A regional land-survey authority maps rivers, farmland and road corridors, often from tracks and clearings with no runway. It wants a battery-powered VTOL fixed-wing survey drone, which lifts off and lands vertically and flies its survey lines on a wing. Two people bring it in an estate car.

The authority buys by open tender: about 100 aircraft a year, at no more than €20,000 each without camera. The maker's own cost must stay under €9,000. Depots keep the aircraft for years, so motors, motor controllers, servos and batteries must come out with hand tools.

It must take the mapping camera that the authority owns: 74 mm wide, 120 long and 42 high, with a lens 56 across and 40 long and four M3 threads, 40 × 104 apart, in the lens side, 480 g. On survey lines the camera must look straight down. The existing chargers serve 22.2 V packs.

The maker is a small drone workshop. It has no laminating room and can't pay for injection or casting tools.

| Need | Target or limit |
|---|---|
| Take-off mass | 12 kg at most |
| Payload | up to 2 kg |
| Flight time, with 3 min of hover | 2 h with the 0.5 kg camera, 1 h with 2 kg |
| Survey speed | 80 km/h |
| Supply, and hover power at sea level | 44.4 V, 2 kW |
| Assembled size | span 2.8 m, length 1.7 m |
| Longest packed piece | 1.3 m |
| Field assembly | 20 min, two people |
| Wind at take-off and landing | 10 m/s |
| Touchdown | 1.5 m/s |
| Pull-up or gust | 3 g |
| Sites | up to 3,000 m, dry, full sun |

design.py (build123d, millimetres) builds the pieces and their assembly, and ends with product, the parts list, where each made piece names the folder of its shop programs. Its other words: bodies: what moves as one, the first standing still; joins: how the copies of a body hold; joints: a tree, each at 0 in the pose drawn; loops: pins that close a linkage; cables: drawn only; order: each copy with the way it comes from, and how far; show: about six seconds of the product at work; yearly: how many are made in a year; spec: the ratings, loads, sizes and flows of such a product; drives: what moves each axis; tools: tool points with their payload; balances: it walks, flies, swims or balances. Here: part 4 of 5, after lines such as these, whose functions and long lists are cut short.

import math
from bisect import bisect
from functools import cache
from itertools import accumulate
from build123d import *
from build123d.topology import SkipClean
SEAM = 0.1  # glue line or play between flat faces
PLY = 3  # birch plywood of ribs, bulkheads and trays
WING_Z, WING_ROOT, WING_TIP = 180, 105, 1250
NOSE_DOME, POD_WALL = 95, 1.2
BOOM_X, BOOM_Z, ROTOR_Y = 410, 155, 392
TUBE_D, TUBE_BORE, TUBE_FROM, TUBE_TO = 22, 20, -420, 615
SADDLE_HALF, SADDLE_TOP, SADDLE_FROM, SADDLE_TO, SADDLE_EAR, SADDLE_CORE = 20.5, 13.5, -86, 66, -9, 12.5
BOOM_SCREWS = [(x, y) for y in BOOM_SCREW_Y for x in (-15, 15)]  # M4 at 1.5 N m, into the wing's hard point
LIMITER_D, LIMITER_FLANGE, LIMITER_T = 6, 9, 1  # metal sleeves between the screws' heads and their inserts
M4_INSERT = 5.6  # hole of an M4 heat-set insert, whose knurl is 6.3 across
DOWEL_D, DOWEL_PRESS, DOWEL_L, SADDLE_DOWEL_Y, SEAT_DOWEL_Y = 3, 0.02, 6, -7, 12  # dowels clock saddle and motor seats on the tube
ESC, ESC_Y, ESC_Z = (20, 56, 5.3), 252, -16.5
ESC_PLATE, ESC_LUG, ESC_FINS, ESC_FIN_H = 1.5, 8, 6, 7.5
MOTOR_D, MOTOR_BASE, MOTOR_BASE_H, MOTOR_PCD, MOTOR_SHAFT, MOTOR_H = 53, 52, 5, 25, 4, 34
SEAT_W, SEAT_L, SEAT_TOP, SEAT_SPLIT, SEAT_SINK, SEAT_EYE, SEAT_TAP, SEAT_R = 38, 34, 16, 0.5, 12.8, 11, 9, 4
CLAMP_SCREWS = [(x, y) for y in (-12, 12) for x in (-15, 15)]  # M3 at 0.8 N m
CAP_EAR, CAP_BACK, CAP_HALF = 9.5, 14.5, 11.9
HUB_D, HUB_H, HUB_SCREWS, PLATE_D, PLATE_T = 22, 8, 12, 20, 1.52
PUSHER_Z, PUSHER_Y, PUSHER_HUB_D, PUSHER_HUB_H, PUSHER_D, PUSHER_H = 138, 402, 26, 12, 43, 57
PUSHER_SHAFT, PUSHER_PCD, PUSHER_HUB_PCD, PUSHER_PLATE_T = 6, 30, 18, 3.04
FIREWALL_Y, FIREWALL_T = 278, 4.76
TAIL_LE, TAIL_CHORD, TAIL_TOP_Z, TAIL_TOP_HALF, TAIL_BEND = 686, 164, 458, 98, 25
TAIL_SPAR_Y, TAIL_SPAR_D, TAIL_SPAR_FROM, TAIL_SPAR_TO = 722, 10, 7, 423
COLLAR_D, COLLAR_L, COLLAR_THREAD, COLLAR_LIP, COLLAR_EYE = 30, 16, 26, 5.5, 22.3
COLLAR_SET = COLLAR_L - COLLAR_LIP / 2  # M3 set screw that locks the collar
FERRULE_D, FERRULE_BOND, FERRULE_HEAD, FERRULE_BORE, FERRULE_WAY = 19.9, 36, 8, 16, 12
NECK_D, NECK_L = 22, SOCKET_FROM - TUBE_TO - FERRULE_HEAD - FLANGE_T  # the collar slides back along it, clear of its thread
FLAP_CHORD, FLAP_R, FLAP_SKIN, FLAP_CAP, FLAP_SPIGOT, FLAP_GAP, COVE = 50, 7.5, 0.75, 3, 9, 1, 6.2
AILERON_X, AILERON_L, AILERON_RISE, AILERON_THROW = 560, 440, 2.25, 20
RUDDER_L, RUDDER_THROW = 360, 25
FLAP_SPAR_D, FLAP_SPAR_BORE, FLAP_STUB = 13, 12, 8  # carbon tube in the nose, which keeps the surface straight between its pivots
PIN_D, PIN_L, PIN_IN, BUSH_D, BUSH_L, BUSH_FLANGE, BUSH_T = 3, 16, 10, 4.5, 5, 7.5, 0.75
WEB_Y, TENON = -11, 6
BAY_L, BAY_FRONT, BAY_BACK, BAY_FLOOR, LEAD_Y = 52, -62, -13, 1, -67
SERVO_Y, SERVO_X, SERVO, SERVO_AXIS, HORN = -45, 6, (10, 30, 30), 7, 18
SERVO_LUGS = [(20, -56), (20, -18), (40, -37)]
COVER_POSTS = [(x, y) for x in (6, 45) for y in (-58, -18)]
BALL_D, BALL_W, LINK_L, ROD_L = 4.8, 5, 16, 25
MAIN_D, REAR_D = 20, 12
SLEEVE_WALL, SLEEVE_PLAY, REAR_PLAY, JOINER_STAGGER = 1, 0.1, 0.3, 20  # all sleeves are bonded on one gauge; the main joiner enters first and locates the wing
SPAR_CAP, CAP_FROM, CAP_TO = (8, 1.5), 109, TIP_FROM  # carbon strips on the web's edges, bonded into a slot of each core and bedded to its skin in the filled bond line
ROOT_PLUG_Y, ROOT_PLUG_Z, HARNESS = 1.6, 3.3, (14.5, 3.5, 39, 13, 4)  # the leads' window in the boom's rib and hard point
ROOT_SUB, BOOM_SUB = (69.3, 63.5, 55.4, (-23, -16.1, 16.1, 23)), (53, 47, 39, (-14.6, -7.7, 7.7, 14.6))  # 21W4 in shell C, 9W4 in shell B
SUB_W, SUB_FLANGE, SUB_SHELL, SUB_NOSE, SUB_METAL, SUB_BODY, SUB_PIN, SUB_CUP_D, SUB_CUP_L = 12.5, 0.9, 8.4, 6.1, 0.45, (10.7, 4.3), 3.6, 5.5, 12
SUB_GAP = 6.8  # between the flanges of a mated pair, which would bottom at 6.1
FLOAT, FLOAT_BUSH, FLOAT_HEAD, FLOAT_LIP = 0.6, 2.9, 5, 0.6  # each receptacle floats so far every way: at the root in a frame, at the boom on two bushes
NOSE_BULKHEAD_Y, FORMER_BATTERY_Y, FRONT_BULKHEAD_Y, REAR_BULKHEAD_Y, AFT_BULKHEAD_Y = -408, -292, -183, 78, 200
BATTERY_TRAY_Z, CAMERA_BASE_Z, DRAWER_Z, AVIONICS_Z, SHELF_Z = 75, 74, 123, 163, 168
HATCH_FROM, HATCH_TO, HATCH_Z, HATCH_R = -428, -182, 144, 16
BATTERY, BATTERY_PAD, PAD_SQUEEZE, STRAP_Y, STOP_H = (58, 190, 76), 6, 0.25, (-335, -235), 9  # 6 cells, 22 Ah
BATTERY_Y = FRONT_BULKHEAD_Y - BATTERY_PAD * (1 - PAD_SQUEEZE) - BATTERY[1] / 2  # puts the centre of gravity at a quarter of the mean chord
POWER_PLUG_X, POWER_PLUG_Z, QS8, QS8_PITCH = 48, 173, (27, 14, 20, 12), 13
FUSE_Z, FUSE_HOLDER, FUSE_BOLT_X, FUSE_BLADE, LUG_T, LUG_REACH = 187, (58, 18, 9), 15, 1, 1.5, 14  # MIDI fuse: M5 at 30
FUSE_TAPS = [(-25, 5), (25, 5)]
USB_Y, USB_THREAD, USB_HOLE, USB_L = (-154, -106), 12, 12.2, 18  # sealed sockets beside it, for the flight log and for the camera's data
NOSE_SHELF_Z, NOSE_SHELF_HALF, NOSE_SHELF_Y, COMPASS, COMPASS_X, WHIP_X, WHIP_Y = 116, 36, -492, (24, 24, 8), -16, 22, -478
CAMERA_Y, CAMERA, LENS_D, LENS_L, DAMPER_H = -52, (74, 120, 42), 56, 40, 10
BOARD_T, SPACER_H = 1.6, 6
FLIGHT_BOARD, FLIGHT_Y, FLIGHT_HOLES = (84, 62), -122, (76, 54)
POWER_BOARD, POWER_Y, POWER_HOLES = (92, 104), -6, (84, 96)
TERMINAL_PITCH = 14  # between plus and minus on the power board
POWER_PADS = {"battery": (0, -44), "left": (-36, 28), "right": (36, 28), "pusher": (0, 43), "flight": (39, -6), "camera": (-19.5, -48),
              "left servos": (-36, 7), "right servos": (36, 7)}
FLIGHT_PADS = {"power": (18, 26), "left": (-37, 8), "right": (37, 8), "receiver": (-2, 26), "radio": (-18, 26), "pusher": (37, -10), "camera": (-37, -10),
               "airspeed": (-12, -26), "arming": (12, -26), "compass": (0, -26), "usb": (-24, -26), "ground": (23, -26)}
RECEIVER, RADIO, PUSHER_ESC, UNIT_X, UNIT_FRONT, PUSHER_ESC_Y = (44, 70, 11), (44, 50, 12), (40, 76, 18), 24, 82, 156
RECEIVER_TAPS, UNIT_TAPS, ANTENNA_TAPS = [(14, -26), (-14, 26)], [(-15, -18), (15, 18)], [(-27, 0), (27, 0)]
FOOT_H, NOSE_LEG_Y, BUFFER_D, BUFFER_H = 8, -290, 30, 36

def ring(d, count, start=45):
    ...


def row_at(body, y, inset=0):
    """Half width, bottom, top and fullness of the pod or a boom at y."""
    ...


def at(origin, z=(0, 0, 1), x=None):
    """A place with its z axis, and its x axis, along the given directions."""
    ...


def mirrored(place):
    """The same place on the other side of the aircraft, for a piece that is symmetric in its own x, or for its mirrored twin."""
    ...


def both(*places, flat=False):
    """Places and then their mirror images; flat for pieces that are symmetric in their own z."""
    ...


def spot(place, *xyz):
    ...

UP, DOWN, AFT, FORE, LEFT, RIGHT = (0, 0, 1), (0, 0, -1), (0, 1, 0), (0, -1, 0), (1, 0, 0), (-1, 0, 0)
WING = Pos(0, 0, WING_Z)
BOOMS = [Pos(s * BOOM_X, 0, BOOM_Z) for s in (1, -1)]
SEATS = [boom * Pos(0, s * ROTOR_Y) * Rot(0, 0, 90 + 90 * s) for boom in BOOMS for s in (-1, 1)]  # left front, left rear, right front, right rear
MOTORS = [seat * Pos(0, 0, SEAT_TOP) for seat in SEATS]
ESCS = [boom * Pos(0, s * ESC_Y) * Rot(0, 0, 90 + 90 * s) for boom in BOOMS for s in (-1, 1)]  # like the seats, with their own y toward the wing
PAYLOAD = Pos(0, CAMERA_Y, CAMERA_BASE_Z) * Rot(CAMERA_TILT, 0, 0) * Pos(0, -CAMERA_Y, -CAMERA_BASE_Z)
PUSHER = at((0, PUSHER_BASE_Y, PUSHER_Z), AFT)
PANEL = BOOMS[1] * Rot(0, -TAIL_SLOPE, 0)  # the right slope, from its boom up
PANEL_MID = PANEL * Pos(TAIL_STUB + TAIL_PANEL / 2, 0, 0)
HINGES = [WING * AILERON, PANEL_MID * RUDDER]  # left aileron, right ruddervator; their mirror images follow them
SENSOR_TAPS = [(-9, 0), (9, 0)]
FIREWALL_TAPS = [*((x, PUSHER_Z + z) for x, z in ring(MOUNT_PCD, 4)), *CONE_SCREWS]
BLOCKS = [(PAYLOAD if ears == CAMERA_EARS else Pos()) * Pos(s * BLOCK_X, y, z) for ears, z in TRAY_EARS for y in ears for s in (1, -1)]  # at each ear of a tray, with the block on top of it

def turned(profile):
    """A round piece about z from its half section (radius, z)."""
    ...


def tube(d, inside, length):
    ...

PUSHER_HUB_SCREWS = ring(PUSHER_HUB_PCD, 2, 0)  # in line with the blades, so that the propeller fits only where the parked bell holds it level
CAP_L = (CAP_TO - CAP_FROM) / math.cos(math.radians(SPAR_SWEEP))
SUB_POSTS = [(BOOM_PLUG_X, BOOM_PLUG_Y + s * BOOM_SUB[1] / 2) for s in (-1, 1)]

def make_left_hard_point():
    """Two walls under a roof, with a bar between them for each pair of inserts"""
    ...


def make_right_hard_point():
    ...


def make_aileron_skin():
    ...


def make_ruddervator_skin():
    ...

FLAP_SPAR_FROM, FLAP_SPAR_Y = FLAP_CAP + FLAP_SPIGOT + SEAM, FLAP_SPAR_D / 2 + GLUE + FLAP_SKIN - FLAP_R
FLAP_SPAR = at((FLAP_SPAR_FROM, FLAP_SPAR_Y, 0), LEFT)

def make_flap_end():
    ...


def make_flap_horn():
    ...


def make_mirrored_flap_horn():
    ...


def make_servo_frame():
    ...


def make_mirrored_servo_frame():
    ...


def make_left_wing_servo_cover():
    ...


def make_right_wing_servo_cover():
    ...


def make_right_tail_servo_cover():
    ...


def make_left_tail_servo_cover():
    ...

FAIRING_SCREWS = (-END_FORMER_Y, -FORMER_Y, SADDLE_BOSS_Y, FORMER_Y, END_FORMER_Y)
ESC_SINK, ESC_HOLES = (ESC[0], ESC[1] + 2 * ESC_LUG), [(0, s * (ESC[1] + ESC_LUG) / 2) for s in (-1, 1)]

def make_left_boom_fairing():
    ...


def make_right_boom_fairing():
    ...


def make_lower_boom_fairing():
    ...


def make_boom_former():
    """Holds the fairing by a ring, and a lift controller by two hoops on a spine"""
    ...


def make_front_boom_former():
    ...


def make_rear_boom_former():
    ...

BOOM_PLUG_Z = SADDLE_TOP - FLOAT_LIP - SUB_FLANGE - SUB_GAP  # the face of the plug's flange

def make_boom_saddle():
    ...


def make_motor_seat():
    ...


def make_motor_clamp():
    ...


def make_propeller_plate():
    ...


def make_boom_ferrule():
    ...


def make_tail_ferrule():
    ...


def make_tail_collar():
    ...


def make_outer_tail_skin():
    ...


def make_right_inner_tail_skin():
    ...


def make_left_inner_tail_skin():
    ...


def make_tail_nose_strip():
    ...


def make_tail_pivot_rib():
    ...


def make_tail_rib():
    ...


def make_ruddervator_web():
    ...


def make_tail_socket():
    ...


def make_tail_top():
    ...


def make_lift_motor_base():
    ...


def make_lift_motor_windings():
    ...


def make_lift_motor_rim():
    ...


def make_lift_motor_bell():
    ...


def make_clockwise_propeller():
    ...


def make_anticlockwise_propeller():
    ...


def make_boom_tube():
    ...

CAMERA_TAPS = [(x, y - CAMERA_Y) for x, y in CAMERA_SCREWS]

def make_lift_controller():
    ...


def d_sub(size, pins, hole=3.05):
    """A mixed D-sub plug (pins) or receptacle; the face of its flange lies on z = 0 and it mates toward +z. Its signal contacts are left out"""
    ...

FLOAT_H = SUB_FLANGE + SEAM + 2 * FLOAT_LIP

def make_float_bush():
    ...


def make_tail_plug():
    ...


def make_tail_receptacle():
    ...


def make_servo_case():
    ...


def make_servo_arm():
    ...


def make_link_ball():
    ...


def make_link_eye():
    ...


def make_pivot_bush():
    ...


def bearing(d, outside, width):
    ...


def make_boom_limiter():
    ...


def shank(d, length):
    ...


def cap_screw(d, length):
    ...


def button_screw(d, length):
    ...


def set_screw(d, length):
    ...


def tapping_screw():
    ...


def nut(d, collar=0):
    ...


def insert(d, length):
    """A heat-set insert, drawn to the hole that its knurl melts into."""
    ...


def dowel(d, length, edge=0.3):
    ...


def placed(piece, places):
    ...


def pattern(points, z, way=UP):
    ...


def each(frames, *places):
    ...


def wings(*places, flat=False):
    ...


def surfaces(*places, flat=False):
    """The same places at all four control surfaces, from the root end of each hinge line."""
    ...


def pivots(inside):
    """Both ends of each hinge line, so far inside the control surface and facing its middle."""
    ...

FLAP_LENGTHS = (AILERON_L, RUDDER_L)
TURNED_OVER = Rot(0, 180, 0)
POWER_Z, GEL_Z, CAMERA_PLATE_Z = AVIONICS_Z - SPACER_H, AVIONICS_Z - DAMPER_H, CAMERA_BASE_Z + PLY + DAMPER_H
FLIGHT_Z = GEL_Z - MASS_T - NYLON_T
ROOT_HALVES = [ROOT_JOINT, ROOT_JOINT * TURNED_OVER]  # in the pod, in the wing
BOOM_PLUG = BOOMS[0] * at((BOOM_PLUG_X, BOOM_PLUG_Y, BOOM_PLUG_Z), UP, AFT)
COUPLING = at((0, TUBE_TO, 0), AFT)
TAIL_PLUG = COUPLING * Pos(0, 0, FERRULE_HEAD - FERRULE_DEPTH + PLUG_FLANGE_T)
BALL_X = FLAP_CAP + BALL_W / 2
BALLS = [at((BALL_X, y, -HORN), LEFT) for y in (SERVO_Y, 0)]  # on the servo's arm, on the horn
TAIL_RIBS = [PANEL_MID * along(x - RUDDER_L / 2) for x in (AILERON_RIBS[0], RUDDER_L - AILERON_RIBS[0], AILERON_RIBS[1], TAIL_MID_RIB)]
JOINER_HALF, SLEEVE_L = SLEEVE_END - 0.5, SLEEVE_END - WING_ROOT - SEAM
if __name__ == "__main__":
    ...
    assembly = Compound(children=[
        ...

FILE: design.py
        *placed(d_sub(ROOT_SUB, True), wings(ROOT_HALVES[1] * Pos(0, 0, -SUB_GAP / 2))),  # Wing plug
        WING * make_left_hard_point(),  # Left hard point-1
        WING * make_right_hard_point(),  # Right hard point-1
        *placed(insert(4, 8), each(BOOMS, *pattern(BOOM_SCREWS, SADDLE_TOP, DOWN))),  # Boom insert
        *placed(d_sub(BOOM_SUB, False, FLOAT_BUSH + 2 * FLOAT), both(BOOM_PLUG * Pos(0, 0, SUB_GAP) * TURNED_OVER)),  # Boom receptacle
        *placed(make_float_bush(), both(*each(BOOMS[:1], *pattern(SUB_POSTS, SADDLE_TOP, DOWN)))),  # Float bush
        *placed(tapping_screw(), both(*each(BOOMS[:1], *pattern(SUB_POSTS, SADDLE_TOP - FLOAT_H, DOWN)))),  # Receptacle screw

        *placed(make_aileron_skin(), both(*each([HINGES[0] * Pos(AILERON_L / 2, 0, 0)], Pos(), TURNED_OVER))),  # Aileron skin
        *placed(make_ruddervator_skin(), both(*each([HINGES[1] * Pos(RUDDER_L / 2, 0, 0)], Pos(), TURNED_OVER))),  # Ruddervator skin
        *placed(tube(FLAP_SPAR_D, FLAP_SPAR_BORE, AILERON_L - 2 * FLAP_SPAR_FROM), both(HINGES[0] * FLAP_SPAR)),  # Aileron spar
        *placed(tube(FLAP_SPAR_D, FLAP_SPAR_BORE, RUDDER_L - 2 * FLAP_SPAR_FROM), both(HINGES[1] * FLAP_SPAR)),  # Ruddervator spar
        *placed(make_flap_end(), both(*(hinge * Pos(length, 0, 0) * TURNED_OVER for hinge, length in zip(HINGES, FLAP_LENGTHS)), flat=True)),  # Flap end
        *placed(make_flap_horn(), HINGES),  # Flap horn
        *placed(make_mirrored_flap_horn(), map(mirrored, HINGES)),  # Mirrored flap horn
        *placed(dowel(PIN_D, PIN_L), pivots(PIN_IN - PIN_L)),  # Pivot pin
        *placed(make_pivot_bush(), pivots(-FLAP_GAP)),  # Pivot bush
        *placed(make_servo_frame(), HINGES),  # Servo frame
        *placed(make_mirrored_servo_frame(), map(mirrored, HINGES)),  # Mirrored servo frame
        *placed(make_servo_case(), surfaces(Pos(), flat=True)),  # Servo
        *placed(make_servo_arm(), surfaces(at((0, SERVO_Y, 0), LEFT))),  # Servo arm
        *placed(tapping_screw(), surfaces(*pattern(SERVO_LUGS, -BAY_FLOOR, DOWN))),  # Servo screw
        HINGES[0] * make_left_wing_servo_cover(),  # Left wing servo cover-1
        HINGES[1] * make_right_tail_servo_cover(),  # Right tail servo cover-1
        mirrored(HINGES[0]) * make_right_wing_servo_cover(),  # Right wing servo cover-1
        mirrored(HINGES[1]) * make_left_tail_servo_cover(),  # Left tail servo cover-1
        *placed(tapping_screw(), surfaces(*pattern(COVER_POSTS, BAY_FLOOR - 2, DOWN))),  # Servo cover screw
        *placed(make_link_ball(), surfaces(*BALLS)),  # Link ball
        *placed(make_link_eye(), surfaces(BALLS[0] * Rot(0, 0, -90), BALLS[1] * Rot(0, 0, 90))),  # Link eye
        *placed(turned([*shank(2, ROD_L), (0, 0)]), surfaces(at((BALL_X, (SERVO_Y - ROD_L) / 2, -HORN), FORE))),  # Push rod
        *placed(nut(2), surfaces(at((BALL_X, SERVO_Y + LINK_L, -HORN), AFT), at((BALL_X, -LINK_L, -HORN), FORE))),  # Rod nut
        *placed(cap_screw(2, 10), surfaces(*each(BALLS, Pos(0, 0, BALL_W / 2)))),  # Link screw
        *placed(nut(2), surfaces(at((1, SERVO_Y, -HORN), RIGHT), at((0, 0, -HORN), RIGHT))),  # Link nut

        *placed(make_boom_tube(), BOOMS),  # Boom tube
        BOOMS[0] * make_left_boom_fairing(),  # Left boom fairing-1
        BOOMS[1] * make_right_boom_fairing(),  # Right boom fairing-1
        *placed(make_lower_boom_fairing(), BOOMS),  # Lower boom fairing
        *placed(tapping_screw(), each(BOOMS, *(at((0, y, min(row_at("boom", y + rim)[1] for rim in (-2, 0, 2))), DOWN) for y in FAIRING_SCREWS))),  # Fairing screw
        *placed(make_boom_former(), ESCS),  # Boom former
        *placed(make_front_boom_former(), BOOMS),  # Front boom former
        *placed(make_rear_boom_former(), BOOMS),  # Rear boom former
        *placed(make_boom_saddle(), BOOMS),  # Boom saddle
        *placed(dowel(DOWEL_D, DOWEL_L), each(BOOMS, Pos(0, SADDLE_DOWEL_Y, SADDLE_TOP - DOWEL_L))),  # Saddle dowel
        *placed(make_boom_limiter(), each(BOOMS, *pattern(BOOM_SCREWS, SADDLE_EAR))),  # Boom limiter
        *placed(cap_screw(4, 30), each(BOOMS, *pattern(BOOM_SCREWS, SADDLE_EAR - LIMITER_T, DOWN))),  # Boom screw
        *placed(d_sub(BOOM_SUB, True), both(BOOM_PLUG)),  # Boom plug
        *placed(tapping_screw(), both(*each(BOOMS[:1], *pattern(SUB_POSTS, BOOM_PLUG_Z)))),  # Plug screw
        *placed(make_lift_controller(), ESCS),  # Lift controller
        *placed(tapping_screw(), each(ESCS, *pattern(ESC_HOLES, ESC_Z - ESC_PLATE, DOWN))),  # Controller screw
        *placed(make_motor_seat(), SEATS),  # Motor seat
        *placed(dowel(DOWEL_D, DOWEL_L), each(SEATS, Pos(0, SEAT_DOWEL_Y, SEAT_TOP - 0.5 - DOWEL_L))),  # Seat dowel
        *placed(make_motor_clamp(), SEATS),  # Motor clamp
        *placed(cap_screw(3, 16), each(SEATS, *pattern(CLAMP_SCREWS, -CAP_EAR, DOWN))),  # Clamp screw
        *placed(cap_screw(3, 8), each(SEATS, *pattern(ring(MOTOR_PCD, 4), SEAT_SINK, DOWN))),  # Motor screw
        *placed(make_lift_motor_base(), MOTORS),  # Lift motor base
        *placed(make_lift_motor_windings(), MOTORS),  # Lift motor windings
        *placed(bearing(MOTOR_SHAFT, 9, 4), each(MOTORS, Pos(0, 0, 1.5), Pos(0, 0, 16))),  # Lift motor bearing
        *placed(make_lift_motor_rim(), MOTORS),  # Lift motor rim
        *placed(make_lift_motor_bell(), MOTORS),  # Lift motor bell
        *placed(make_anticlockwise_propeller(), each(MOTORS[::3], Pos(0, 0, MOTOR_H + HUB_H / 2))),  # Anticlockwise propeller
        *placed(make_clockwise_propeller(), each(MOTORS[1:3], Pos(0, 0, MOTOR_H + HUB_H / 2))),  # Clockwise propeller
        *placed(make_propeller_plate(), each(MOTORS, Pos(0, 0, MOTOR_H + HUB_H + PLATE_T / 2))),  # Propeller plate
        *placed(button_screw(3, 16), each(MOTORS, *pattern(ring(HUB_SCREWS, 2, 0), MOTOR_H + HUB_H + PLATE_T))),  # Propeller screw
        *placed(make_boom_ferrule(), each(BOOMS, COUPLING)),  # Boom ferrule
        *placed(make_tail_receptacle(), each(BOOMS, TAIL_PLUG)),  # Tail receptacle

        *placed(make_tail_ferrule(), each(BOOMS, COUPLING * Pos(0, 0, FERRULE_HEAD))),  # Tail ferrule
        *placed(make_tail_collar(), each(BOOMS, COUPLING)),  # Tail collar
        *placed(set_screw(3, 4), each(BOOMS, COUPLING * at((0, NECK_D / 2 + 4, COLLAR_SET), AFT))),  # Collar set screw
        *placed(make_tail_plug(), each(BOOMS, TAIL_PLUG * Pos(0, 0, SEAM))),  # Tail plug
        *placed(make_tail_socket(), both(PANEL, flat=True)[::-1]),  # Tail socket
        make_tail_top(),  # Tail top-1
        *placed(make_outer_tail_skin(), both(PANEL_MID)[::-1]),  # Outer tail skin
        mirrored(PANEL_MID) * make_left_inner_tail_skin(),  # Left inner tail skin-1
        PANEL_MID * make_right_inner_tail_skin(),  # Right inner tail skin-1
        *placed(make_tail_nose_strip(), both(PANEL_MID * Pos(0, TAIL_LE))[::-1]),  # Tail nose strip
        *placed(make_tail_pivot_rib(), both(*TAIL_RIBS[:2], flat=True)[::-1]),  # Tail pivot rib
        *placed(make_tail_rib(), both(*TAIL_RIBS[2:], flat=True)[::-1]),  # Tail rib
        *placed(make_ruddervator_web(), both(HINGES[1] * at((0, WEB_Y, 0), FORE), flat=True)[::-1]),  # Ruddervator web
        *placed(tube(TAIL_SPAR_D, TAIL_SPAR_D - 2, TAIL_SPAR_TO - TAIL_SPAR_FROM), both(PANEL * at((TAIL_SPAR_FROM, TAIL_SPAR_Y, 0), LEFT))[::-1]),  # Tail spar
    ])


# ---------------------------------------------------------------- the product

def made(material, finish, *names, **words):
    return {name: {"folder": name.lower().replace(" ", "_"), "material": material, "finish": finish, **words} for name in names}


def standard(size, *names):
    return {name: {"bought": size} for name in names}


def bought(name, material, finish, grams, *threads):
    return {"bought": name, "material": material, "finish": finish, "grams": grams, **({"threads": list(threads)} if threads else {})}


PITCH = {2: 0.4, 3: 0.5, 4: 0.7, 5: 0.8, 6.35: 0.706, 7: 0.75, USB_THREAD: 1, COLLAR_THREAD: 1}


def thread(d, start, end, male=False):
    return {"male": male, "d": d, "pitch": PITCH[d], "from": list(start), "to": list(end)}


def taps(d, points, z0, z1):
    return [thread(d, (x, y, z0), (x, y, z1)) for x, y in points]


def carbon(d, inside, length):
    grams = math.pi / 4 * (d * d - inside * inside) * length * 1.55e-3
    return bought(f"carbon fibre tube {d:g} x {inside:g} x {length:.0f}", "carbon fibre", "black plastic", round(grams, 1))


def heat_set(length):
    return bought(f"heat-set insert M4 x {length}, knurl 6.3, for a {M4_INSERT} hole", "brass C360", "brass", round(0.13 * length, 1), thread(4, (0, 0, 0), (0, 0, -length)))


GREY, ALLOY = "#8e8e8e paint", "aluminium 6061-T6"
LIFT_MOTOR = "brushless outrunner motor 4612, 260 KV, 12 cells, 1400 W"
PUSHER_MOTOR = "brushless outrunner motor 3540, 230 KV, 12 cells, 1600 W, with Hall index sensor"
MIXED_SUB, USB_SOCKET = "mixed D-sub {}, 4 solder-cup contacts 40 A and {} of 5 A", "sealed USB-C panel socket M12 with lead and tethered cap"
FLOATING_SUB = MIXED_SUB.format("9W4 receptacle with float bushes", 5)
MOUNT_THREADS = thread(3, (0, 0, 0), (0, 0, 4)), thread(3, (0, 0, DAMPER_H), (0, 0, DAMPER_H - 4))
SERVO_UNIT, BALL_LINK = "thin wing servo 30 x 10 x 30, 7.4 V, 0.65 N m", "ball link M2"
PIECES = {
    **made("ASA", GREY, "Left pod shell", "Right pod shell", "Left upper wing skin", "Left lower wing skin", "Right upper wing skin",
           "Right lower wing skin", "Aileron skin", "Ruddervator skin", "Left boom fairing", "Right boom fairing", "Lower boom fairing", "Outer tail skin",
           "Left inner tail skin", "Right inner tail skin"),
    **made("PA12", "#f2c43c paint", "Nose cap"),
    **made("PA12", "#d2d2d2 paint", "Tail cone"),
    **made("PA12", GREY, "Battery hatch", "Payload cover", "Tail top", "Tail socket", "Nose leg", "Gear pad", "Flap end", "Flap horn", "Mirrored flap horn", "Left wing servo cover", "Right wing servo cover",
           "Left tail servo cover", "Right tail servo cover"),
    **made("PA12", "grey plastic", "Tray block", "Magnet seat", "Cover bracket", "Lock block", "Left hard point", "Right hard point",
           "Servo frame", "Mirrored servo frame", "Boom former", "Front boom former", "Rear boom former", "Boom saddle", "Battery stop", "Hatch ledge", "Cover ledge",
           "Brow lap", "Front back lap", "Rear back lap", "Front belly lap", "Rear belly lap", "Connector frame"),
    **made("plywood", "plywood", "Nose bulkhead", "Battery former", "Front bulkhead", "Rear bulkhead", "Aft bulkhead", "Longeron", "Pod root rib", "Battery tray", "Antenna shelf", "Drawer",
           "Avionics tray", "Camera base", "Camera plate", "Wing root rib", "Inner boom rib", "Outer boom rib", "Aileron root rib", "Wing servo rib",
           "Aileron tip rib", "Wing spar", "Aileron web", "Tail pivot rib", "Tail rib", "Ruddervator web", "Nose shelf", "Tail beam", "Gear beam"),
    **made("spruce", "spruce", "Tail nose strip"),
    **made("foam", "#d9cf9c foam", "Left upper wing core", "Left lower wing core", "Right upper wing core", "Right lower wing core"),
    **made("foam", "black foam", "Battery pad"),
    **made("FR4", "green plastic", "Power board", "Flight board"),
    **made("stainless steel 304", "stainless steel", "Mass plate"),
    **made("aluminium 7075-T6", "aluminium", "Gear bow", "Lock pin"),
    **made(ALLOY, "aluminium", "Pusher mount", "Pusher plate", "Motor clamp", "Propeller plate"),
    **made(ALLOY, GREY, "Tail ferrule"),
    **made(ALLOY, "aluminium", "Firewall", threads=taps(3, FIREWALL_TAPS, FIREWALL_T / 2, -FIREWALL_T / 2)),
    **made(ALLOY, "aluminium", "Motor seat", threads=taps(3, CLAMP_SCREWS, SEAT_SPLIT, SEAT_SPLIT + SEAT_TAP)),
    **made(ALLOY, "aluminium", "Boom ferrule", threads=[thread(COLLAR_THREAD, (0, 0, FERRULE_HEAD), (0, 0, 0), True)]),
    **made(ALLOY, GREY, "Tail collar", threads=[thread(COLLAR_THREAD, (0, 0, 0), (0, 0, FERRULE_HEAD)), thread(3, (0, COLLAR_D / 2, COLLAR_SET), (0, COLLAR_EYE / 2, COLLAR_SET))]),

    "Main pod sleeve": carbon(MAIN_D + 2 * SLEEVE_WALL, MAIN_D + SLEEVE_PLAY, 2 * WING_ROOT), "Rear pod sleeve": carbon(REAR_D + 2 * SLEEVE_WALL, REAR_D + SLEEVE_PLAY, 2 * WING_ROOT),
    "Main wing sleeve": carbon(MAIN_D + 2 * SLEEVE_WALL, MAIN_D + SLEEVE_PLAY, SLEEVE_L), "Rear wing sleeve": carbon(REAR_D + 2 * SLEEVE_WALL, REAR_D + REAR_PLAY, SLEEVE_L - JOINER_STAGGER),
    "Main joiner": carbon(MAIN_D, MAIN_D - 3, 2 * JOINER_HALF), "Rear joiner": carbon(REAR_D, REAR_D - 2, 2 * (JOINER_HALF - JOINER_STAGGER)),
    "Spar cap": bought(f"pultruded carbon fibre strip {SPAR_CAP[0]} x {SPAR_CAP[1]} x {CAP_L:.0f}", "carbon fibre", "black plastic", round(math.prod(SPAR_CAP) * CAP_L * 1.55e-3, 1)),
    "Tail spar": carbon(TAIL_SPAR_D, TAIL_SPAR_D - 2, TAIL_SPAR_TO - TAIL_SPAR_FROM),
    "Aileron spar": carbon(FLAP_SPAR_D, FLAP_SPAR_BORE, AILERON_L - 2 * FLAP_SPAR_FROM), "Ruddervator spar": carbon(FLAP_SPAR_D, FLAP_SPAR_BORE, RUDDER_L - 2 * FLAP_SPAR_FROM),
    "Boom tube": {**carbon(TUBE_D, TUBE_BORE, TUBE_TO - TUBE_FROM), "finish": GREY},
    "Lift motor base": bought(LIFT_MOTOR, ALLOY, "aluminium", 30, *taps(3, ring(MOTOR_PCD, 4), 0, MOTOR_BASE_H)),
    "Lift motor windings": bought(LIFT_MOTOR, "copper", "copper", 95),
    "Lift motor bearing": bought(LIFT_MOTOR, "bearing steel 100Cr6", "steel", 1),
    "Lift motor rim": bought(LIFT_MOTOR, "mild steel S235", "chrome", 38),
    "Lift motor bell": bought(LIFT_MOTOR, ALLOY, "black paint", 25, *taps(3, ring(HUB_SCREWS, 2, 0), MOTOR_H, MOTOR_H - 8)),
    "Pusher motor base": bought(PUSHER_MOTOR, ALLOY, "aluminium", 42, *taps(4, ring(PUSHER_PCD, 4), 0, 7)),
    "Pusher motor windings": bought(PUSHER_MOTOR, "copper", "copper", 195),
    "Pusher motor bearing": bought(PUSHER_MOTOR, "bearing steel 100Cr6", "steel", 2.5),
    "Pusher motor rim": bought(PUSHER_MOTOR, "mild steel S235", "chrome", 105),
    "Pusher motor bell": bought(PUSHER_MOTOR, ALLOY, "black paint", 38, *taps(3, PUSHER_HUB_SCREWS, PUSHER_H, PUSHER_H - 6)),
    "Clockwise propeller": bought("carbon propeller 15.6 x 8.3 inch, clockwise", "carbon fibre", "#2b2b2b plastic", 32),
    "Anticlockwise propeller": bought("carbon propeller 15.6 x 8.3 inch, anticlockwise", "carbon fibre", "#2b2b2b plastic", 32),
    "Pusher propeller": bought("carbon pusher propeller 15.6 x 12 inch, for two M3 at 18", "carbon fibre", "#2b2b2b plastic", 38),
    "Lift controller": bought("brushless speed controller 12 cells 52 V 40 A, on a finned heat sink", ALLOY, "black paint", 32),
    "Pusher controller": bought("brushless speed controller 12 cells 52 V 60 A with propeller parking", ALLOY, "black paint", 75, *taps(3, UNIT_TAPS, 0, 5)),
    "Servo": bought(SERVO_UNIT, ALLOY, "black paint", 24), "Servo arm": bought(SERVO_UNIT, ALLOY, "aluminium", 2),
    "Link ball": bought(BALL_LINK, "brass C360", "brass", 0.3),
    "Link eye": bought(BALL_LINK, "PA6", "black plastic", 0.3, thread(2, (0, LINK_L, 0), (0, LINK_L - 7.5, 0))),
    "Pivot bush": bought("flanged plain bush 3 x 4.5 x 5", "brass C360", "brass", 0.5),
    "Battery": bought("lithium-ion battery 6S 22.2 V 22 Ah, 10 C, with protection and thermistor", "PVC", "#2c3e66 plastic", 1950),  # pouch cells in a PVC wrap
    "Battery strap": {**bought("hook and loop strap 20 mm", "fabric", "black fabric", 8), "flexible": True},
    "Battery receptacle": bought("QS8 socket 120 A, 300 A peak", "PA6", "black plastic", 18), "Battery plug": bought("QS8 anti-spark plug 120 A, 300 A peak", "PA6", "black plastic", 18),
    "Fuse": bought("bolt-down MIDI fuse 150 A 58 V", "copper", "copper", 5), "Fuse lug": bought("right-angle cable lug 10 mm2, M5", "copper", "copper", 5),
    "Fuse holder": bought("holder for a MIDI fuse, 58 V 200 A", "PBT-GF30", "black plastic", 16, *taps(3, FUSE_TAPS, 0, 7), *taps(5, [(-FUSE_BOLT_X, 0), (FUSE_BOLT_X, 0)], FUSE_HOLDER[2], 0)),
    **{f"Wing {half}": bought(MIXED_SUB.format(f"21W4 {half}", 17), "steel DC01", "zinc steel", 22) for half in ("plug", "receptacle")},
    "Boom plug": bought(MIXED_SUB.format("9W4 plug", 5), "steel DC01", "zinc steel", 18),

    "Boom receptacle": bought(FLOATING_SUB, "steel DC01", "zinc steel", 18), "Float bush": bought(FLOATING_SUB, "brass C360", "brass", 0.2),
    **{f"Tail {half}": bought(f"flanged concentric {half}, 3 poles 3 A", "PA6", "black plastic", 2) for half in ("plug", "receptacle")},
    "Arming button": bought("latching arming push button 7 mm with lamp", "PA6", "red plastic", 3, thread(7, (0, 0, 3), (0, 0, -POD_WALL), True)),
    "Button nut": bought("thin panel nut M7x0.75", "brass C360", "brass", 0.8, thread(7, (0, 0, 0), (0, 0, 2))),
    "Data socket": bought(USB_SOCKET, "PA6", "black plastic", 4, thread(USB_THREAD, (0, 0, 5), (0, 0, -POD_WALL), True)), "Socket cap": bought(USB_SOCKET, "silicone", "black rubber", 0.4),
    "Socket nut": bought("thin panel nut M12x1", "PA6", "black plastic", 0.2, thread(USB_THREAD, (0, 0, 0), (0, 0, 2.4))),
    "Ground switch": bought("lidar distance switch 5 V, open collector, closed within 0.5 m", "ABS", "black plastic", 2),
    "Pitot tube": bought("pitot-static probe 4 mm with two barbs", "stainless steel 304", "stainless steel", 6),
    "Airspeed sensor": bought("air data sensor 5 V, for airspeed and static pressure", "ABS", "black plastic", 6, *taps(3, SENSOR_TAPS, 0, 5)),
    "Compass": bought("three-axis compass module 5 V", "ABS", "black plastic", 6),
    "Satellite receiver": bought("RTK satellite receiver with time pulse and event input, 5 V 2 W", ALLOY, "aluminium", 45, *taps(3, RECEIVER_TAPS, 0, 5)),
    "Satellite antenna": bought("satellite patch antenna", "ABS", "white plastic", 44, *taps(3, ANTENNA_TAPS, 0, 5)),
    "Data radio": bought("900 MHz data radio 5 V 4 W", ALLOY, "black paint", 38, *taps(3, UNIT_TAPS, 0, 5)),
    "Link antenna": bought("900 MHz stub antenna with SMA bulkhead", "ABS", "black plastic", 9, thread(6.35, (0, 0, -9), (0, 0, 0), True)),
    "Antenna nut": bought("thin panel nut 1/4-36", "brass C360", "brass", 0.4, thread(6.35, (0, 0, 0), (0, 0, 1.8))),
    "Camera": bought("full-frame mapping camera with 35 mm lens, 7.4 V 5 W", ALLOY, "black paint", 480, *taps(3, CAMERA_TAPS, 0, 5)),
    "Damper": bought("rubber buffer 9 x 10, M3 both ends", "rubber", "black rubber", 1.2, *MOUNT_THREADS),
    "Gel mount": bought("silicone gel mount 9 x 10, 0.9 N/mm, M3 both ends", "silicone", "#4f86c6 rubber", 1, *MOUNT_THREADS),
    "Nose buffer": bought(f"parabolic rubber buffer {BUFFER_D} x {BUFFER_H}, M4 stud", "rubber", "black rubber", 21, thread(4, (0, 0, 8), (0, 0, 0), True)),
    "Bow washer": bought("rubber washer 3.2 x 9 x 3, bonded to a steel face", "rubber", "black rubber", 0.4),
    "Boom limiter": bought(f"flanged compression limiter M4, {LIMITER_D} x {SADDLE_TOP - SADDLE_EAR}", "aluminium 7075-T6", "aluminium", 1),
    "Lock insert": heat_set(6), "Boom insert": heat_set(8), "Nose leg insert": heat_set(8),
    "Rubber foot": bought("screw-on rubber foot 15 x 8 with steel washer", "rubber", "black rubber", 1.5),
    "Spacer": bought("aluminium round spacer M3 x 6, plain, outside 6", ALLOY, "aluminium", 0.3),
    # Every screw and plain nut on a metal thread goes in with thread locker; lock, boom and collar screws, which are undone in the field, have a nylon patch
    **standard("ISO4762 M2x10", "Link screw"), **standard("NYLON M3", "Board washer"),
    **standard("ISO4762 M3x6", "Sensor screw", "Damper screw", "Unit screw", "Camera screw", "Antenna screw", "Flight board screw"),
    **standard("ISO4762 M3x8", "Tray screw", "Nose screw", "Mount screw", "Motor screw", "Fuse holder screw"),
    **standard("ISO4762 M3x10", "Cone screw", "Foot screw"), **standard("ISO4762 M3x16", "Clamp screw", "Power board screw"),
    **standard("ISO4017 M5x10", "Fuse bolt"), **standard("ISO4026 M3x4", "Collar set screw"),
    **standard("ISO4762 M4x20", "Lock screw"), **standard("ISO4762 M4x30", "Boom screw"), **standard("ISO7380 M3x20", "Pusher hub screw"),
    **standard("ISO7380 M3x8", "Cover screw"), **standard("ISO7380 M3x12", "Bow screw"), **standard("ISO7380 M3x16", "Propeller screw"), **standard("ISO7380 M4x8", "Pusher screw"),
    **standard("TAPPING 2.2x6.5", "Servo screw", "Servo cover screw", "Fairing screw", "Controller screw", "Plug screw", "Receptacle screw"), **standard("ROD M2x25", "Push rod"),
    **standard("ISO2338 3x6", "Seat dowel", "Saddle dowel"), **standard("ISO2338 3x16", "Pivot pin"),
    **standard("ISO4032 M2", "Link nut", "Rod nut"), **standard("ISO10511 M3", "Foot nut", "Power board nut"),
    **standard("INSERT M3x5.7", "Tray insert", "Cover insert", "Nose insert", "Gear insert"),
    **standard("MAGNET 10x3", "Seat magnet", "Hatch magnet"),
}


def copy(name, k=0):
    return f"{name}-{k + 1}"


def copies(name, count, k=0):
    """The k-th set of count copies."""
    return [copy(name, count * k + i) for i in range(count)]


def joined(how, firsts, *others):
    return [[a, b, how] for a in ([firsts] if isinstance(firsts, str) else firsts) for b in others]


def paired(how, first, second, count):
    return [[copy(first, k), copy(second, k), how] for k in range(count)]


def xyz(vector):
    return [round(v, 4) for v in Vector(vector)]


def way(place, direction):
    return xyz(spot(place, *direction) - place.position)


def put(names, direction=None, travel=30, **words):
    return {"put": [names] if isinstance(names, str) else names, **({"from": xyz(direction), "travel": travel} if direction else {}), **words}


def group(name, *steps):
    return {"group": name, "steps": list(steps)}


SIDES = [("Left", 1), ("Right", -1)]
ROTORS = ["left front rotor", "left rear rotor", "right front rotor", "right rear rotor"]
PROPELLERS = ["Anticlockwise propeller-1", "Clockwise propeller-1", "Clockwise propeller-2", "Anticlockwise propeller-2"]
SURFACES = ["left aileron", "right ruddervator", "right aileron", "left ruddervator"]
HORNS = [*copies("Flap horn", 2), *copies("Mirrored flap horn", 2)]
FRAMES = [*copies("Servo frame", 2), *copies("Mirrored servo frame", 2)]
COVERS = ["Left wing servo cover-1", "Right tail servo cover-1", "Right wing servo cover-1", "Left tail servo cover-1"]
BULKHEADS = ["Nose bulkhead-1", "Battery former-1", "Front bulkhead-1", "Rear bulkhead-1", "Aft bulkhead-1", "Firewall-1"]
WING_RIBS = ["Wing root rib", "Inner boom rib", "Outer boom rib", "Aileron root rib", "Wing servo rib", "Aileron tip rib"]
LAPS = [f"{name} lap-1" for name in ("Brow", "Front back", "Rear back", "Front belly", "Rear belly")]
LENS_WAY = Vector(way(PAYLOAD, DOWN))
bodies, joins, joints, loops, drives, order = {"airframe": []}, [], [], [], [], []


def hinge(name, on, moves, origin, axis, **words):
    return {"name": name, "type": "hinge", "on": on, "moves": moves, "at": xyz(origin), "axis": xyz(axis), **words}


# Lift drives
for k, name in enumerate(ROTORS):
    bodies[name] = [copy("Lift motor bell", k), copy("Lift motor rim", k), PROPELLERS[k], copy("Propeller plate", k), *copies("Propeller screw", 2, k)]
    joints.append(hinge(name, "airframe", name, MOTORS[k].position, UP if k in (0, 3) else DOWN))
    drives.append({"joint": name, "by": [copy("Lift motor base", k), copy("Lift motor bell", k)], "rated": 0.65, "peak": 1.3, "speed": 8500 * 6})
    joins += [*joined("clamp", copy("Boom tube", k // 2), copy("Motor seat", k), copy("Motor clamp", k)), [copy("Motor seat", k), copy("Seat dowel", k), "press"]]
    order.append(group(f"lift drive {k + 1}", put(copy("Motor seat", k)), put(copy("Seat dowel", k), UP),
                       put([*(copy(f"Lift motor {part}", k) for part in ("base", "windings", "rim", "bell")), *copies("Lift motor bearing", 2, k)], UP), put(copies("Motor screw", 4, k), DOWN)))

# Pusher drive
bodies["pusher"] = ["Pusher motor bell-1", "Pusher motor rim-1", "Pusher propeller-1", "Pusher plate-1", *copies("Pusher hub screw", len(PUSHER_HUB_SCREWS))]
# Its disc reaches below the feet. The ground switch bars its pulses in hardware within 0.5 m of the ground, so it runs only in flight or on a trestle;
# its controller parks it level by the motor's Hall sensor, and reports that before the landing
joints.append(hinge("pusher", "airframe", "pusher", PUSHER.position, AFT))
drives.append({"joint": "pusher", "by": ["Pusher motor base-1", "Pusher motor bell-1"], "rated": 0.8, "peak": 1.5, "speed": 8000 * 6})
order.append(group("pusher drive", put([*(copy(f"Pusher motor {part}") for part in ("base", "windings", "rim", "bell")), *copies("Pusher motor bearing", 2)]),
                   put("Pusher mount-1", FORE), put(copies("Pusher screw", 4), FORE, 70)))

LINES = [(HINGES[k % 2] if k < 2 else mirrored(HINGES[k % 2]), 1 if k < 2 else -1) for k in range(4)]
for k, (name, (line, hand)) in enumerate(zip(SURFACES, LINES)):
    throw, skins = (AILERON_THROW, RUDDER_THROW)[k % 2], copies(("Aileron skin", "Ruddervator skin")[k % 2], 2, k // 2)
    axis, ends, (balls, eyes, screws, nuts) = way(line, LEFT), [HORNS[k], copy("Flap end", k)], (copies(f"Link {part}", 2, k) for part in ("ball", "eye", "screw", "nut"))
    bodies[f"{name} arm"] = [copy("Servo arm", k), balls[0], screws[0], nuts[0]]
    bodies[f"{name} rod"] = [*eyes, copy("Push rod", k), *copies("Rod nut", 2, k)]
    spar = copy(("Aileron spar", "Ruddervator spar")[k % 2], k // 2)
    bodies[name] = [*skins, *ends, spar, *copies("Pivot pin", 2, k), balls[1], screws[1], nuts[1]]
    joints += [hinge(f"{name} servo", "airframe", f"{name} arm", spot(line, hand * SERVO_X, SERVO_Y, 0), axis, range=[-throw, throw]),
               hinge(f"{name} rod", f"{name} arm", f"{name} rod", spot(line, hand * BALL_X, SERVO_Y, -HORN), axis, range=[-throw, throw]),
               hinge(name, "airframe", name, line.position, axis, range=[-throw, throw])]
    loops.append({"between": [f"{name} rod", name], "at": xyz(spot(line, hand * BALL_X, 0, -HORN)), "axis": axis})
    drives.append({"joint": f"{name} servo", "by": [copy("Servo", k), copy("Servo arm", k)], "rated": 0.22, "peak": 0.65, "speed": 460})
    joins += [*joined("glue", skins, *ends, spar), [*skins, "glue"], *joined("glue", spar, *ends), *([pin, end, "glue"] for pin, end in zip(copies("Pivot pin", 2, k), ends))]
    order += [group(name, put(spar), put(ends[0], way(line, (-hand, 0, 0))), put(ends[1], way(line, (hand, 0, 0))), put(skins[1], way(line, DOWN)), put(skins[0], way(line, UP))),
              group(f"{name} link", put(copy("Push rod", k)), put(copy("Rod nut", 2 * k), way(line, FORE)), put(copy("Rod nut", 2 * k + 1), way(line, AFT)),
                    put([balls[0], eyes[0]], way(line, FORE)), put([balls[1], eyes[1]], way(line, AFT)))]


def hang_surface(k):
    """Steps that hinge a control surface between its ribs."""
    line, hand = LINES[k]
    return [put(f"@{SURFACES[k]}", way(line, AFT), 70), put(copy("Pivot pin", 2 * k), way(line, (-hand, 0, 0)), 18), put(copy("Pivot pin", 2 * k + 1), way(line, (hand, 0, 0)), 18)]


def fit_servo(k):
    """Steps that fit a servo through its opening, cover it and link it to the horn."""
    line, hand = LINES[k]
    below, out = way(line, DOWN), way(line, (hand, 0, 0))
    return [put([copy("Servo", k), copy("Servo arm", k)], below), put(copies("Servo screw", 3, k), below), put(COVERS[k], below), put(copies("Servo cover screw", 4, k), below),
            put(f"@{SURFACES[k]} link", below), put(copies("Link screw", 2, k), out, 12), put(copies("Link nut", 2, k), Vector(out) * -1, 5)]


for k, (side, s) in enumerate(SIDES):
    out, back = (s, 0, 0), (-s, 0, 0)
    # Booms
    boom, saddle, formers, upper, lower = copy("Boom tube", k), copy("Boom saddle", k), copies("Boom former", 2, k), f"{side} boom fairing-1", copy("Lower boom fairing", k)
    formers += [copy("Front boom former", k), copy("Rear boom former", k)]
    limiters = copies("Boom limiter", len(BOOM_SCREWS), k)
    joins += [*joined("glue", boom, saddle, *formers, copy("Boom ferrule", k)), *joined("glue", upper, *formers), *joined("glue", saddle, *limiters, copy("Saddle dowel", k)),
              [copy("Boom ferrule", k), copy("Tail receptacle", k), "glue"]]
    order.append(group(f"{side} boom", put(boom), put(saddle, FORE, 500), put(copy("Saddle dowel", k), UP), put(limiters, DOWN), put(formers[0], FORE, 230), put(formers[1], AFT, 420),
                       put(formers[2], FORE), put(formers[3], AFT, 230), put(copy("Boom ferrule", k), AFT, 50), put(copy("Tail receptacle", k), AFT, 50),
                       put(copies("Lift controller", 2, k), DOWN), put(copies("Controller screw", 4, k), DOWN), put(copy("Boom plug", k), UP), put(copies("Plug screw", 2, k), UP),
                       *(put(f"@lift drive {2 * k + i + 1}", UP) for i in range(2)), put(copies("Motor clamp", 2, k), DOWN), put(copies("Clamp screw", 8, k), DOWN),
                       put(upper, UP, 70), put(lower, DOWN, 50), put(copies("Fairing screw", len(FAIRING_SCREWS), k), DOWN)))
    # Wings
    ribs, spar, point, web = [copy(rib, k) for rib in WING_RIBS], copy("Wing spar", k), f"{side} hard point-1", copy("Aileron web", k)
    sleeves, skins, bushes = [copy("Main wing sleeve", k), copy("Rear wing sleeve", k)], [f"{side} {half} wing skin-1" for half in ("lower", "upper")], copies("Pivot bush", 2, 2 * k)
    caps, cores, frames = copies("Spar cap", 2, k), [f"{side} {half} wing core-1" for half in ("lower", "upper")], copies("Connector frame", 2, k)
    line = way(LINES[2 * k][0], out)
    joins += [*joined("glue", skins, *ribs, web), [*skins, "glue"], [*cores, "glue"], *([core, other, "glue"] for others in (skins, caps) for core, other in zip(cores, others)),
              *joined("glue", cores, *sleeves), *joined("glue", spar, *ribs[:3], *caps, point), *joined("glue", sleeves, *ribs[:2], point), *joined("glue", point, *ribs[1:3]),
              *joined("glue", web, *ribs[3:]), *joined("glue", FRAMES[2 * k], *ribs[3:5]), *joined("glue", ribs[0], copy("Lock block", k), frames[1]), [frames[1], copy("Wing plug", k), "glue"],
              *joined("press", copy("Lock block", k), *copies("Lock insert", 2, k)), *joined("press", point, *copies("Boom insert", 4, k)),
              [bushes[0], ribs[3], "glue"], [bushes[1], ribs[5], "glue"]]
    # Each core is bonded into its skin in the forming tool; the frame is set in the lower shell, and the upper shell closes on it, core on core
    order += [*(group(f"{side} {half} shell", put(skin), put(core, inside)) for half, skin, core, inside in zip(("lower", "upper"), skins, cores, (UP, DOWN))),
              group(f"{side} root rib", put(ribs[0]), put(copy("Lock block", k), out), put(copies("Lock insert", 2, k), DOWN), put(copy("Wing plug", k), out), put(frames[1], out)),
              group(f"{side} aileron bay", put(web), put(ribs[4], FORE), put(ribs[3], Vector(line) * -1), put(ribs[5], line), put(bushes[0], line, 8), put(bushes[1], Vector(line) * -1, 8),
                    put(FRAMES[2 * k], UP), *hang_surface(2 * k)),
              group(f"{side} wing frame", put(point), put(copies("Boom insert", 4, k), DOWN), put([copy("Boom receptacle", k), *copies("Float bush", 2, k)], DOWN),
                    put(copies("Receptacle screw", 2, k), DOWN), put(ribs[1], back), put(ribs[2], out), put(sleeves, back, 60), put(spar, DOWN, 40), put(f"@{side} root rib", back),
                    put(caps[0], DOWN), put(caps[1], UP)),
              group(f"{side} wing", put(f"@{side} lower shell"), put(f"@{side} wing frame", UP, 50), put(f"@{side} aileron bay", UP, 50), put(f"@{side} upper shell", UP, 50), *fit_servo(2 * k))]
    # Tail slopes
    j, slope = 3 - 2 * k, Vector(way(LINES[3 - 2 * k][0], (-s, 0, 0)))
    ribs, spar, web, socket = [*copies("Tail pivot rib", 2, k)[::-1], *copies("Tail rib", 2, k)[::-1]], copy("Tail spar", k), copy("Ruddervator web", k), copy("Tail socket", k)
    skins, bushes, outside = [f"{side} inner tail skin-1", copy("Outer tail skin", k)], copies("Pivot bush", 2, j), Vector(way(LINES[j][0], UP))
    strip = copy("Tail nose strip", k)
    joins += [*joined("glue", skins, *ribs, web, strip, socket, "Tail top-1"), [*skins, "glue"], *joined("glue", strip, *ribs), *joined("glue", spar, *ribs, socket, "Tail top-1"), *joined("glue", web, *ribs),
              *joined("glue", FRAMES[j], ribs[0], ribs[2]), [bushes[0], ribs[0], "glue"], [bushes[1], ribs[1], "glue"],
              *joined("glue", copy("Tail ferrule", k), socket, copy("Tail plug", k))]
    order += [group(f"{side} ferrule", put(copy("Tail ferrule", k)), put(copy("Tail plug", k), FORE), put(copy("Tail collar", k), AFT, 80)),
              group(f"{side} slope", put(web), put(ribs[2:], FORE), put(ribs[0], -slope), put(ribs[1], slope), put(bushes[0], slope, 8), put(bushes[1], -slope, 8),
                    put(FRAMES[j], outside), *hang_surface(j), put(spar, slope, 430), put(socket, -slope), put(f"@{side} ferrule", FORE, 50),
                    put(strip, FORE), put(skins[0], -outside), put(skins[1], outside), *fit_servo(j))]
    # Wing roots on the pod
    root = copy("Pod root rib", k)
    joins += [*joined("glue", f"{side} pod shell-1", *BULKHEADS, *LAPS, "Hatch ledge-1", "Cover ledge-1", root, "Nose leg-1", "Gear pad-1"), *joined("glue", root, copy("Lock pin", k), frames[0]),
              *joined("glue", [root, copy("Longeron", k)], "Main pod sleeve-1", "Rear pod sleeve-1"), *joined("glue", copy("Longeron", k), *BULKHEADS[2:4], *copies("Tray block", len(BLOCKS))[k::2])]
    order.append(group(f"{side} pod rib", put(root), put(copy("Lock pin", k), back), put(copy("Wing receptacle", k), back), put(frames[0], back)))

joins += [["Left pod shell-1", "Right pod shell-1", "glue"], ["Pitot tube-1", "Nose cap-1", "glue"], *joined("glue", "Battery tray-1", *BULKHEADS[:3]),
          *joined("glue", "Antenna shelf-1", *BULKHEADS[3:5]), *joined("glue", copies("Tail beam", 2), *BULKHEADS[4:]), *joined("glue", BULKHEADS[0], "Nose shelf-1", "Battery stop-1"),
          *joined("glue", copies("Gear beam", 2), *BULKHEADS[3:5]), *joined("glue", "Hatch ledge-1", *BULKHEADS[:2]), *joined("glue", "Cover ledge-1", *BULKHEADS[2:4]),
          ["Payload cover-1", "Ground switch-1", "glue"], *paired("press", "Data socket", "Socket cap", 2), ["Battery tray-1", "Battery stop-1", "glue"], ["Nose shelf-1", "Compass-1", "glue"], [BULKHEADS[3], "Cover bracket-2", "glue"],
          *joined("glue", BULKHEADS[2], "Magnet seat-1", "Battery pad-1", "Cover bracket-1", *copies("Battery receptacle", 2)),
          *joined("glue", "Battery hatch-1", *copies("Hatch magnet", 2)), *paired("magnet", "Seat magnet", "Hatch magnet", 2), *joined("glue", "Magnet seat-1", *copies("Seat magnet", 2)),
          *paired("press", "Tray block", "Tray insert", len(BLOCKS)), *paired("press", "Cover bracket", "Cover insert", 2), *joined("press", "Nose cap-1", *copies("Nose insert", 3)),
          *joined("press", "Gear pad-1", *copies("Gear insert", 4)), ["Nose leg-1", "Nose leg insert-1", "press"],  # all inserts are knurled and melted in
          *paired("press", "Battery receptacle", "Battery plug", 2),  # held by their spring contacts
          *joined("tie", copies("Battery strap", 2), "Battery tray-1", *copies("Battery", 2))]  # closed by hook and loop

order += [
    group("tail", put("Tail top-1"), *(put(f"@{side} slope", way(LINES[3 - 2 * k][0], (s, 0, 0))) for k, (side, s) in enumerate(SIDES))),
    group("hatch", put("Battery hatch-1"), put(copies("Hatch magnet", 2), DOWN, 60)),
    group("nose", put("Nose cap-1"), put(copies("Nose insert", 3), AFT), put("Pitot tube-1", AFT, 190)),
    group("antenna shelf", put("Antenna shelf-1"), put("Satellite antenna-1", UP), put(copies("Antenna screw", 2), DOWN)),
    group("nose shelf", put("Nose shelf-1"), put(["Compass-1", "Link antenna-1"], DOWN), put("Antenna nut-1", UP)),
    group("drawer", put("Drawer-1"), put("Pusher controller-1", DOWN), put(copies("Unit screw", 2, 2), UP), put(["Satellite receiver-1", "Data radio-1"], UP), put(copies("Unit screw", 4), DOWN)),
    group("avionics", put("Avionics tray-1"), put([*copies("Spacer", 4), *copies("Gel mount", 4)], DOWN), put(copies("Damper screw", 4), UP), put("Mass plate-1", DOWN), put(copies("Board washer", 4), DOWN),
          put(["Power board-1", "Flight board-1"], DOWN), put([*copies("Power board screw", 4), *copies("Flight board screw", 4)], DOWN), put(copies("Power board nut", 4), UP)),
    group("payload", put("Camera plate-1"), put(copies("Damper", 4), LENS_WAY), put(copies("Damper screw", 4, 2), -LENS_WAY), put("Camera-1", -LENS_WAY, 50), put(copies("Camera screw", 4), LENS_WAY),
          put("Camera base-1", LENS_WAY, 40), put(copies("Damper screw", 4, 1), LENS_WAY)),
    group("nose bulkhead", put(BULKHEADS[0]), put("Airspeed sensor-1", FORE), put(copies("Sensor screw", 2), AFT), put("@nose shelf", FORE), put("@nose", FORE, 100), put(copies("Nose screw", 3), AFT)),
    group("left shell", put("Left pod shell-1"), put(LAPS, RIGHT), put(["Arming button-1", *copies("Data socket", 2)], RIGHT), put(["Button nut-1", *copies("Socket nut", 2)], LEFT),
          put(copies("Socket cap", 2), LEFT)),
    group("cover", put("Payload cover-1"), put("Ground switch-1", UP)),
    group("gear", put("Gear bow-1"), put(copies("Rubber foot", 2), DOWN), put(copies("Foot screw", 2), DOWN), put(copies("Foot nut", 2), UP)),

    put(BULKHEADS[2]), put([*copies("Battery receptacle", 2), "Fuse holder-1", "Cover bracket-1"], AFT), put([*copies("Fuse holder screw", 2), "Magnet seat-1", "Battery pad-1"], FORE),
    put("Fuse-1", AFT), put(copies("Fuse lug", 2), AFT), put(copies("Fuse bolt", 2), AFT),
    put(copies("Seat magnet", 2), UP), put(copies("Longeron", 2), AFT), put(BULKHEADS[3], AFT), put("Cover bracket-2", FORE), put(copies("Cover insert", 2), DOWN),
    put(copies("Tray block", len(BLOCKS))[::2], RIGHT), put(copies("Tray block", len(BLOCKS))[1::2], LEFT),
    put([*copies("Tray insert", 4), *copies("Tray insert", 2, 4)], DOWN, 10), put(copies("Tray insert", 4, 1), LENS_WAY, 10),
    put(["Main pod sleeve-1", "Rear pod sleeve-1"], LEFT, 180), put("@Left pod rib", LEFT), put("@Right pod rib", RIGHT),
    put("Battery tray-1", FORE), put(BULKHEADS[1], DOWN, 80), put("@nose bulkhead", FORE), put("Battery stop-1", UP), put("@antenna shelf", AFT), put(copies("Gear beam", 2), AFT), put(BULKHEADS[4], AFT),
    put(copies("Tail beam", 2), AFT), put("Firewall-1", AFT), put("Hatch ledge-1", UP, 80), put("Cover ledge-1", DOWN, 50), put("@left shell", LEFT, 130), put("Right pod shell-1", RIGHT, 130),
    put(["Nose leg-1", "Gear pad-1"], DOWN), put([*copies("Gear insert", 4), "Nose leg insert-1"], DOWN), put(["@gear", "Nose buffer-1"], DOWN), put(copies("Bow washer", 4), DOWN), put(copies("Bow screw", 4), DOWN),
    # The controller's lead is drawn out through the firewall and plugged to the motor there; its slack goes back between the beams
    put("@drawer", path=[[0, -153, 0], [0, 0, -110]]), put(copies("Tray screw", 2, 4), DOWN),
    put("@pusher drive", AFT, 60), put(copies("Mount screw", 4), AFT), put("Tail cone-1", AFT, 150), put(copies("Cone screw", 2), AFT),
    put("@avionics", DOWN, 140), put(copies("Tray screw", 4), DOWN), put("@payload", LENS_WAY, 100), put(copies("Tray screw", 4, 1), LENS_WAY),
    put("@cover", DOWN, 40), put(copies("Cover screw", 2), DOWN),
    put(["Main joiner-1", "Rear joiner-1"], LEFT, 550), put("@Left wing", LEFT, 340), put("@Right wing", RIGHT, 340), put(copies("Lock screw", 4), DOWN),
    put("@Left boom", DOWN, 60), put("@Right boom", DOWN, 60), put(copies("Boom screw", 8), DOWN, 60), put("@tail", AFT, 50), put(copies("Collar set screw", 2), DOWN),
    put(PROPELLERS, UP), put(copies("Propeller plate", 4), UP), put(copies("Propeller screw", 8), UP),
    put("Pusher propeller-1", AFT), put("Pusher plate-1", AFT), put(copies("Pusher hub screw", len(PUSHER_HUB_SCREWS)), AFT),
    *(put(pack, path=[[0, 0, STOP_H + 2], [0, -16, 0], [0, 0, 140]]) for pack in copies("Battery", 2)),
    put(copies("Battery strap", 2), in_place="tied"), put(copies("Battery plug", 2), FORE, 15),
    put("@hatch", turn={"at": xyz((0, HATCH_FROM - 2, row_at("pod", HATCH_FROM - 2)[2])), "axis": LEFT, "angle": 4.3}, path=[[0, 4, 1.8], [0, 0, 70]]),
]


def lead(d, colour, *corners, place=Pos(), cores=1):
    """A cable in straight runs between the given corners, which it rounds at four diameters, or as the runs allow."""
    points = [spot(place, *corner) for corner in corners]
    runs = [b - a for a, b in zip(points, points[1:])]
    needs = [0, *(math.tan(math.radians(u.get_angle(v)) / 2) for u, v in zip(runs, runs[1:])), 0]
    radii = [min(run.length / (a + b + 1e-9), 4 * d) for run, a, b in zip(runs, needs, needs[1:])]
    through = [(points[0], runs[0])]
    for k, point in enumerate(points[1:-1]):
        back = needs[k + 1] * min(radii[k], radii[k + 1])
        through += [(point - runs[k].normalized() * back, runs[k]), (point + runs[k + 1].normalized() * back, runs[k + 1])]
    through.append((points[-1], runs[-1]))
    through = [stop for stop, last in zip(through, [None, *through]) if not last or (stop[0] - last[0]).length > 0.01]
    return {"d": d, "finish": f"{colour} rubber", "cores": cores, "through": [["airframe", xyz(point), xyz(run.normalized())] for point, run in through]}


def flipped(s, *corners):
    return [(s * x, y, z) for x, y, z in corners]


def pad(board, name, dx=0, dy=0, below=0):
    """A point under a socket of the power or the flight board."""
    (x, y), middle, z = (POWER_PADS[name], POWER_Y, POWER_Z) if board == "power" else (FLIGHT_PADS[name], FLIGHT_Y, FLIGHT_Z)
    return dx - x, middle + y + dy, z - BOARD_T - below


def hanging(board, name, z, dx=0, dy=0):
    """The first two corners of a lead that hangs from its socket down to the height z."""
    x, y, top = pad(board, name, dx, dy, 1)
    return (x, y, top), (x, y, z)


def round_tube(y, angle, radius=15):
    return radius * math.cos(math.radians(angle)), y, radius * math.sin(math.radians(angle))


def looped(x0, x1, y, z, r):
    """A turn of slack in a lead that runs aft at the height z; it rises for a positive r and hangs for a negative one."""
    return [(x0 + (x1 - x0) * k / 3, y + aft * abs(r), z + up * r) for k, (aft, up) in enumerate(((1, 0), (1, 2), (-1, 2), (-1, 0)))]


def to_nose(dx, dz):
    """Under the battery tray, through the holes of three bulkheads."""
    return [(22 + dx, -166, 62 + dz), (22 + dx, -360, 62 + dz), (12 + dx, -395, 63 + dz)]


POLES, PIN_X, TERMINAL_X, TERMINAL_H = (("red", -1), ("black", 1)), QS8_PITCH / 2, TERMINAL_PITCH / 2, 8
AWG_8, AWG_12, AWG_14 = 6.3, 4, 3.5  # silicone wire, over its insulation
RECEPTACLE_Y, ROOT_Z = FRONT_BULKHEAD_Y + QS8[2] + 2, WING_Z + ROOT_PLUG_Z
ROOT_IN, ROOT_OUT = (WING_ROOT + SEAM / 2 + s * (SUB_GAP / 2 + SUB_FLANGE) for s in (-1, 1))  # the backs of the flanges
PLUG_BACK, RECEPTACLE_BACK = BOOM_PLUG_Z - SUB_FLANGE, BOOM_Z + SADDLE_TOP - FLOAT_LIP
BATTERY_TOP, INLET = BATTERY_TRAY_Z + PLY + BATTERY[2], pad("power", "battery", below=TERMINAL_H)
UPPER_RUN, LOWER_RUN, UNIT_Z, ESC_RUN = 139.5, 135, DRAWER_Z + PLY + 6, DRAWER_Z - PUSHER_ESC[2] / 2  # heights of the leads in the pod
CAMERA_FRONT, ESC_FRONT, COMPASS_Z = CAMERA_Y - CAMERA[1] / 2, PUSHER_ESC_Y - PUSHER_ESC[1] / 2, NOSE_SHELF_Z - COMPASS[2] / 2
# Rails and leads
#   44.4 V: 45 A in the hover; for the seconds of a transition with all five motors at their peak, 7.2 kW, which is 162 A, or 182 A from packs that sag to 39.6 V.
#     Two 6-cell packs, isolated by their anti-spark QS8 plugs, in series through the 150 A fuse (8 AWG), to two 85 A screw terminals a pole on the power board, and its shunt.
#     Each 40 A lift controller, 35.5 A at most, has its own pair of 14 AWG leads and of 40 A contacts through the root and boom connectors; a third pair of terminals feeds the 60 A pusher controller (12 AWG).
#     Each controller drives its motor by three 14 AWG phases and brakes it electrically; there is no other brake. The pusher's sleeve also holds its Hall sensor's three cores.
#   7.4 V, 5 A, three times, each from a converter of its own behind a 2 A fuse: the left servos, the right servos, and the payload. Each servo (1.5 A stalled) and the camera has a 2 A fuse at its outlet.
#   5 V, 5 A, from a fourth converter, behind a 2 A fuse: flight board (3.3 V regulator for processor, inertial sensor, spare barometer and memory card), receiver, compass, radio, ground switch and air data sensor.
#   Signals at the flight board: a pulse line to each controller and servo, serial lines to receiver and radio, I2C to compass and air data sensor, shutter line to the camera,
#     the receiver's time pulse, the pusher's "parked" line, and the camera's exposure pulse, which also goes straight to the receiver's event input.
#     The five motor pulses pass a gate that the arming button opens. Near the ground, releasing it stops all controllers whatever the processor does; in flight a latch holds the gate,
#     so that a bad contact or a broken lead can't. The pusher's pulses also need the ground switch to be clear. USB leads join flight board and camera to the two sockets in the left side.
#   Plugs at the flight board, JST GH: 7 ways for the receiver, 6 for the supply, 5 for the wings, 4 for the other units on 5 V, 3 for signals alone; the USB lead has a 4-way JST SH.
#   Power leads end in ring lugs, plus M5 and minus M4, so that a pair can't be reversed; the others in keyed plugs, and in bullet plugs at the motors; lugs and small plugs are left out
cables = [
    *(lead(AWG_8, colour, (x, BATTERY_Y, BATTERY_TOP), (x, BATTERY_Y, POWER_PLUG_Z), (x, FRONT_BULKHEAD_Y - QS8[2], POWER_PLUG_Z))
      for s in (1, -1) for colour, pole in POLES for x in [s * POWER_PLUG_X + pole * PIN_X]),
    *(lead(AWG_8, "blue", *flipped(s, (POWER_PLUG_X - PIN_X, RECEPTACLE_Y, POWER_PLUG_Z), (POWER_PLUG_X - PIN_X, RECEPTACLE_Y + 20, POWER_PLUG_Z),
                                   (FUSE_BOLT_X, RECEPTACLE_Y + 20, FUSE_Z + LUG_REACH), (FUSE_BOLT_X, RECEPTACLE_Y, FUSE_Z + LUG_REACH))) for s in (1, -1)),
    *(lead(AWG_8, colour, *flipped(pole, (POWER_PLUG_X + PIN_X, RECEPTACLE_Y, POWER_PLUG_Z), (POWER_PLUG_X + PIN_X, -147, POWER_PLUG_Z), (TERMINAL_X, -110, POWER_PLUG_Z + 3),
                                       (TERMINAL_X, -70, INLET[2]), (TERMINAL_X, *INLET[1:]))) for colour, pole in POLES),
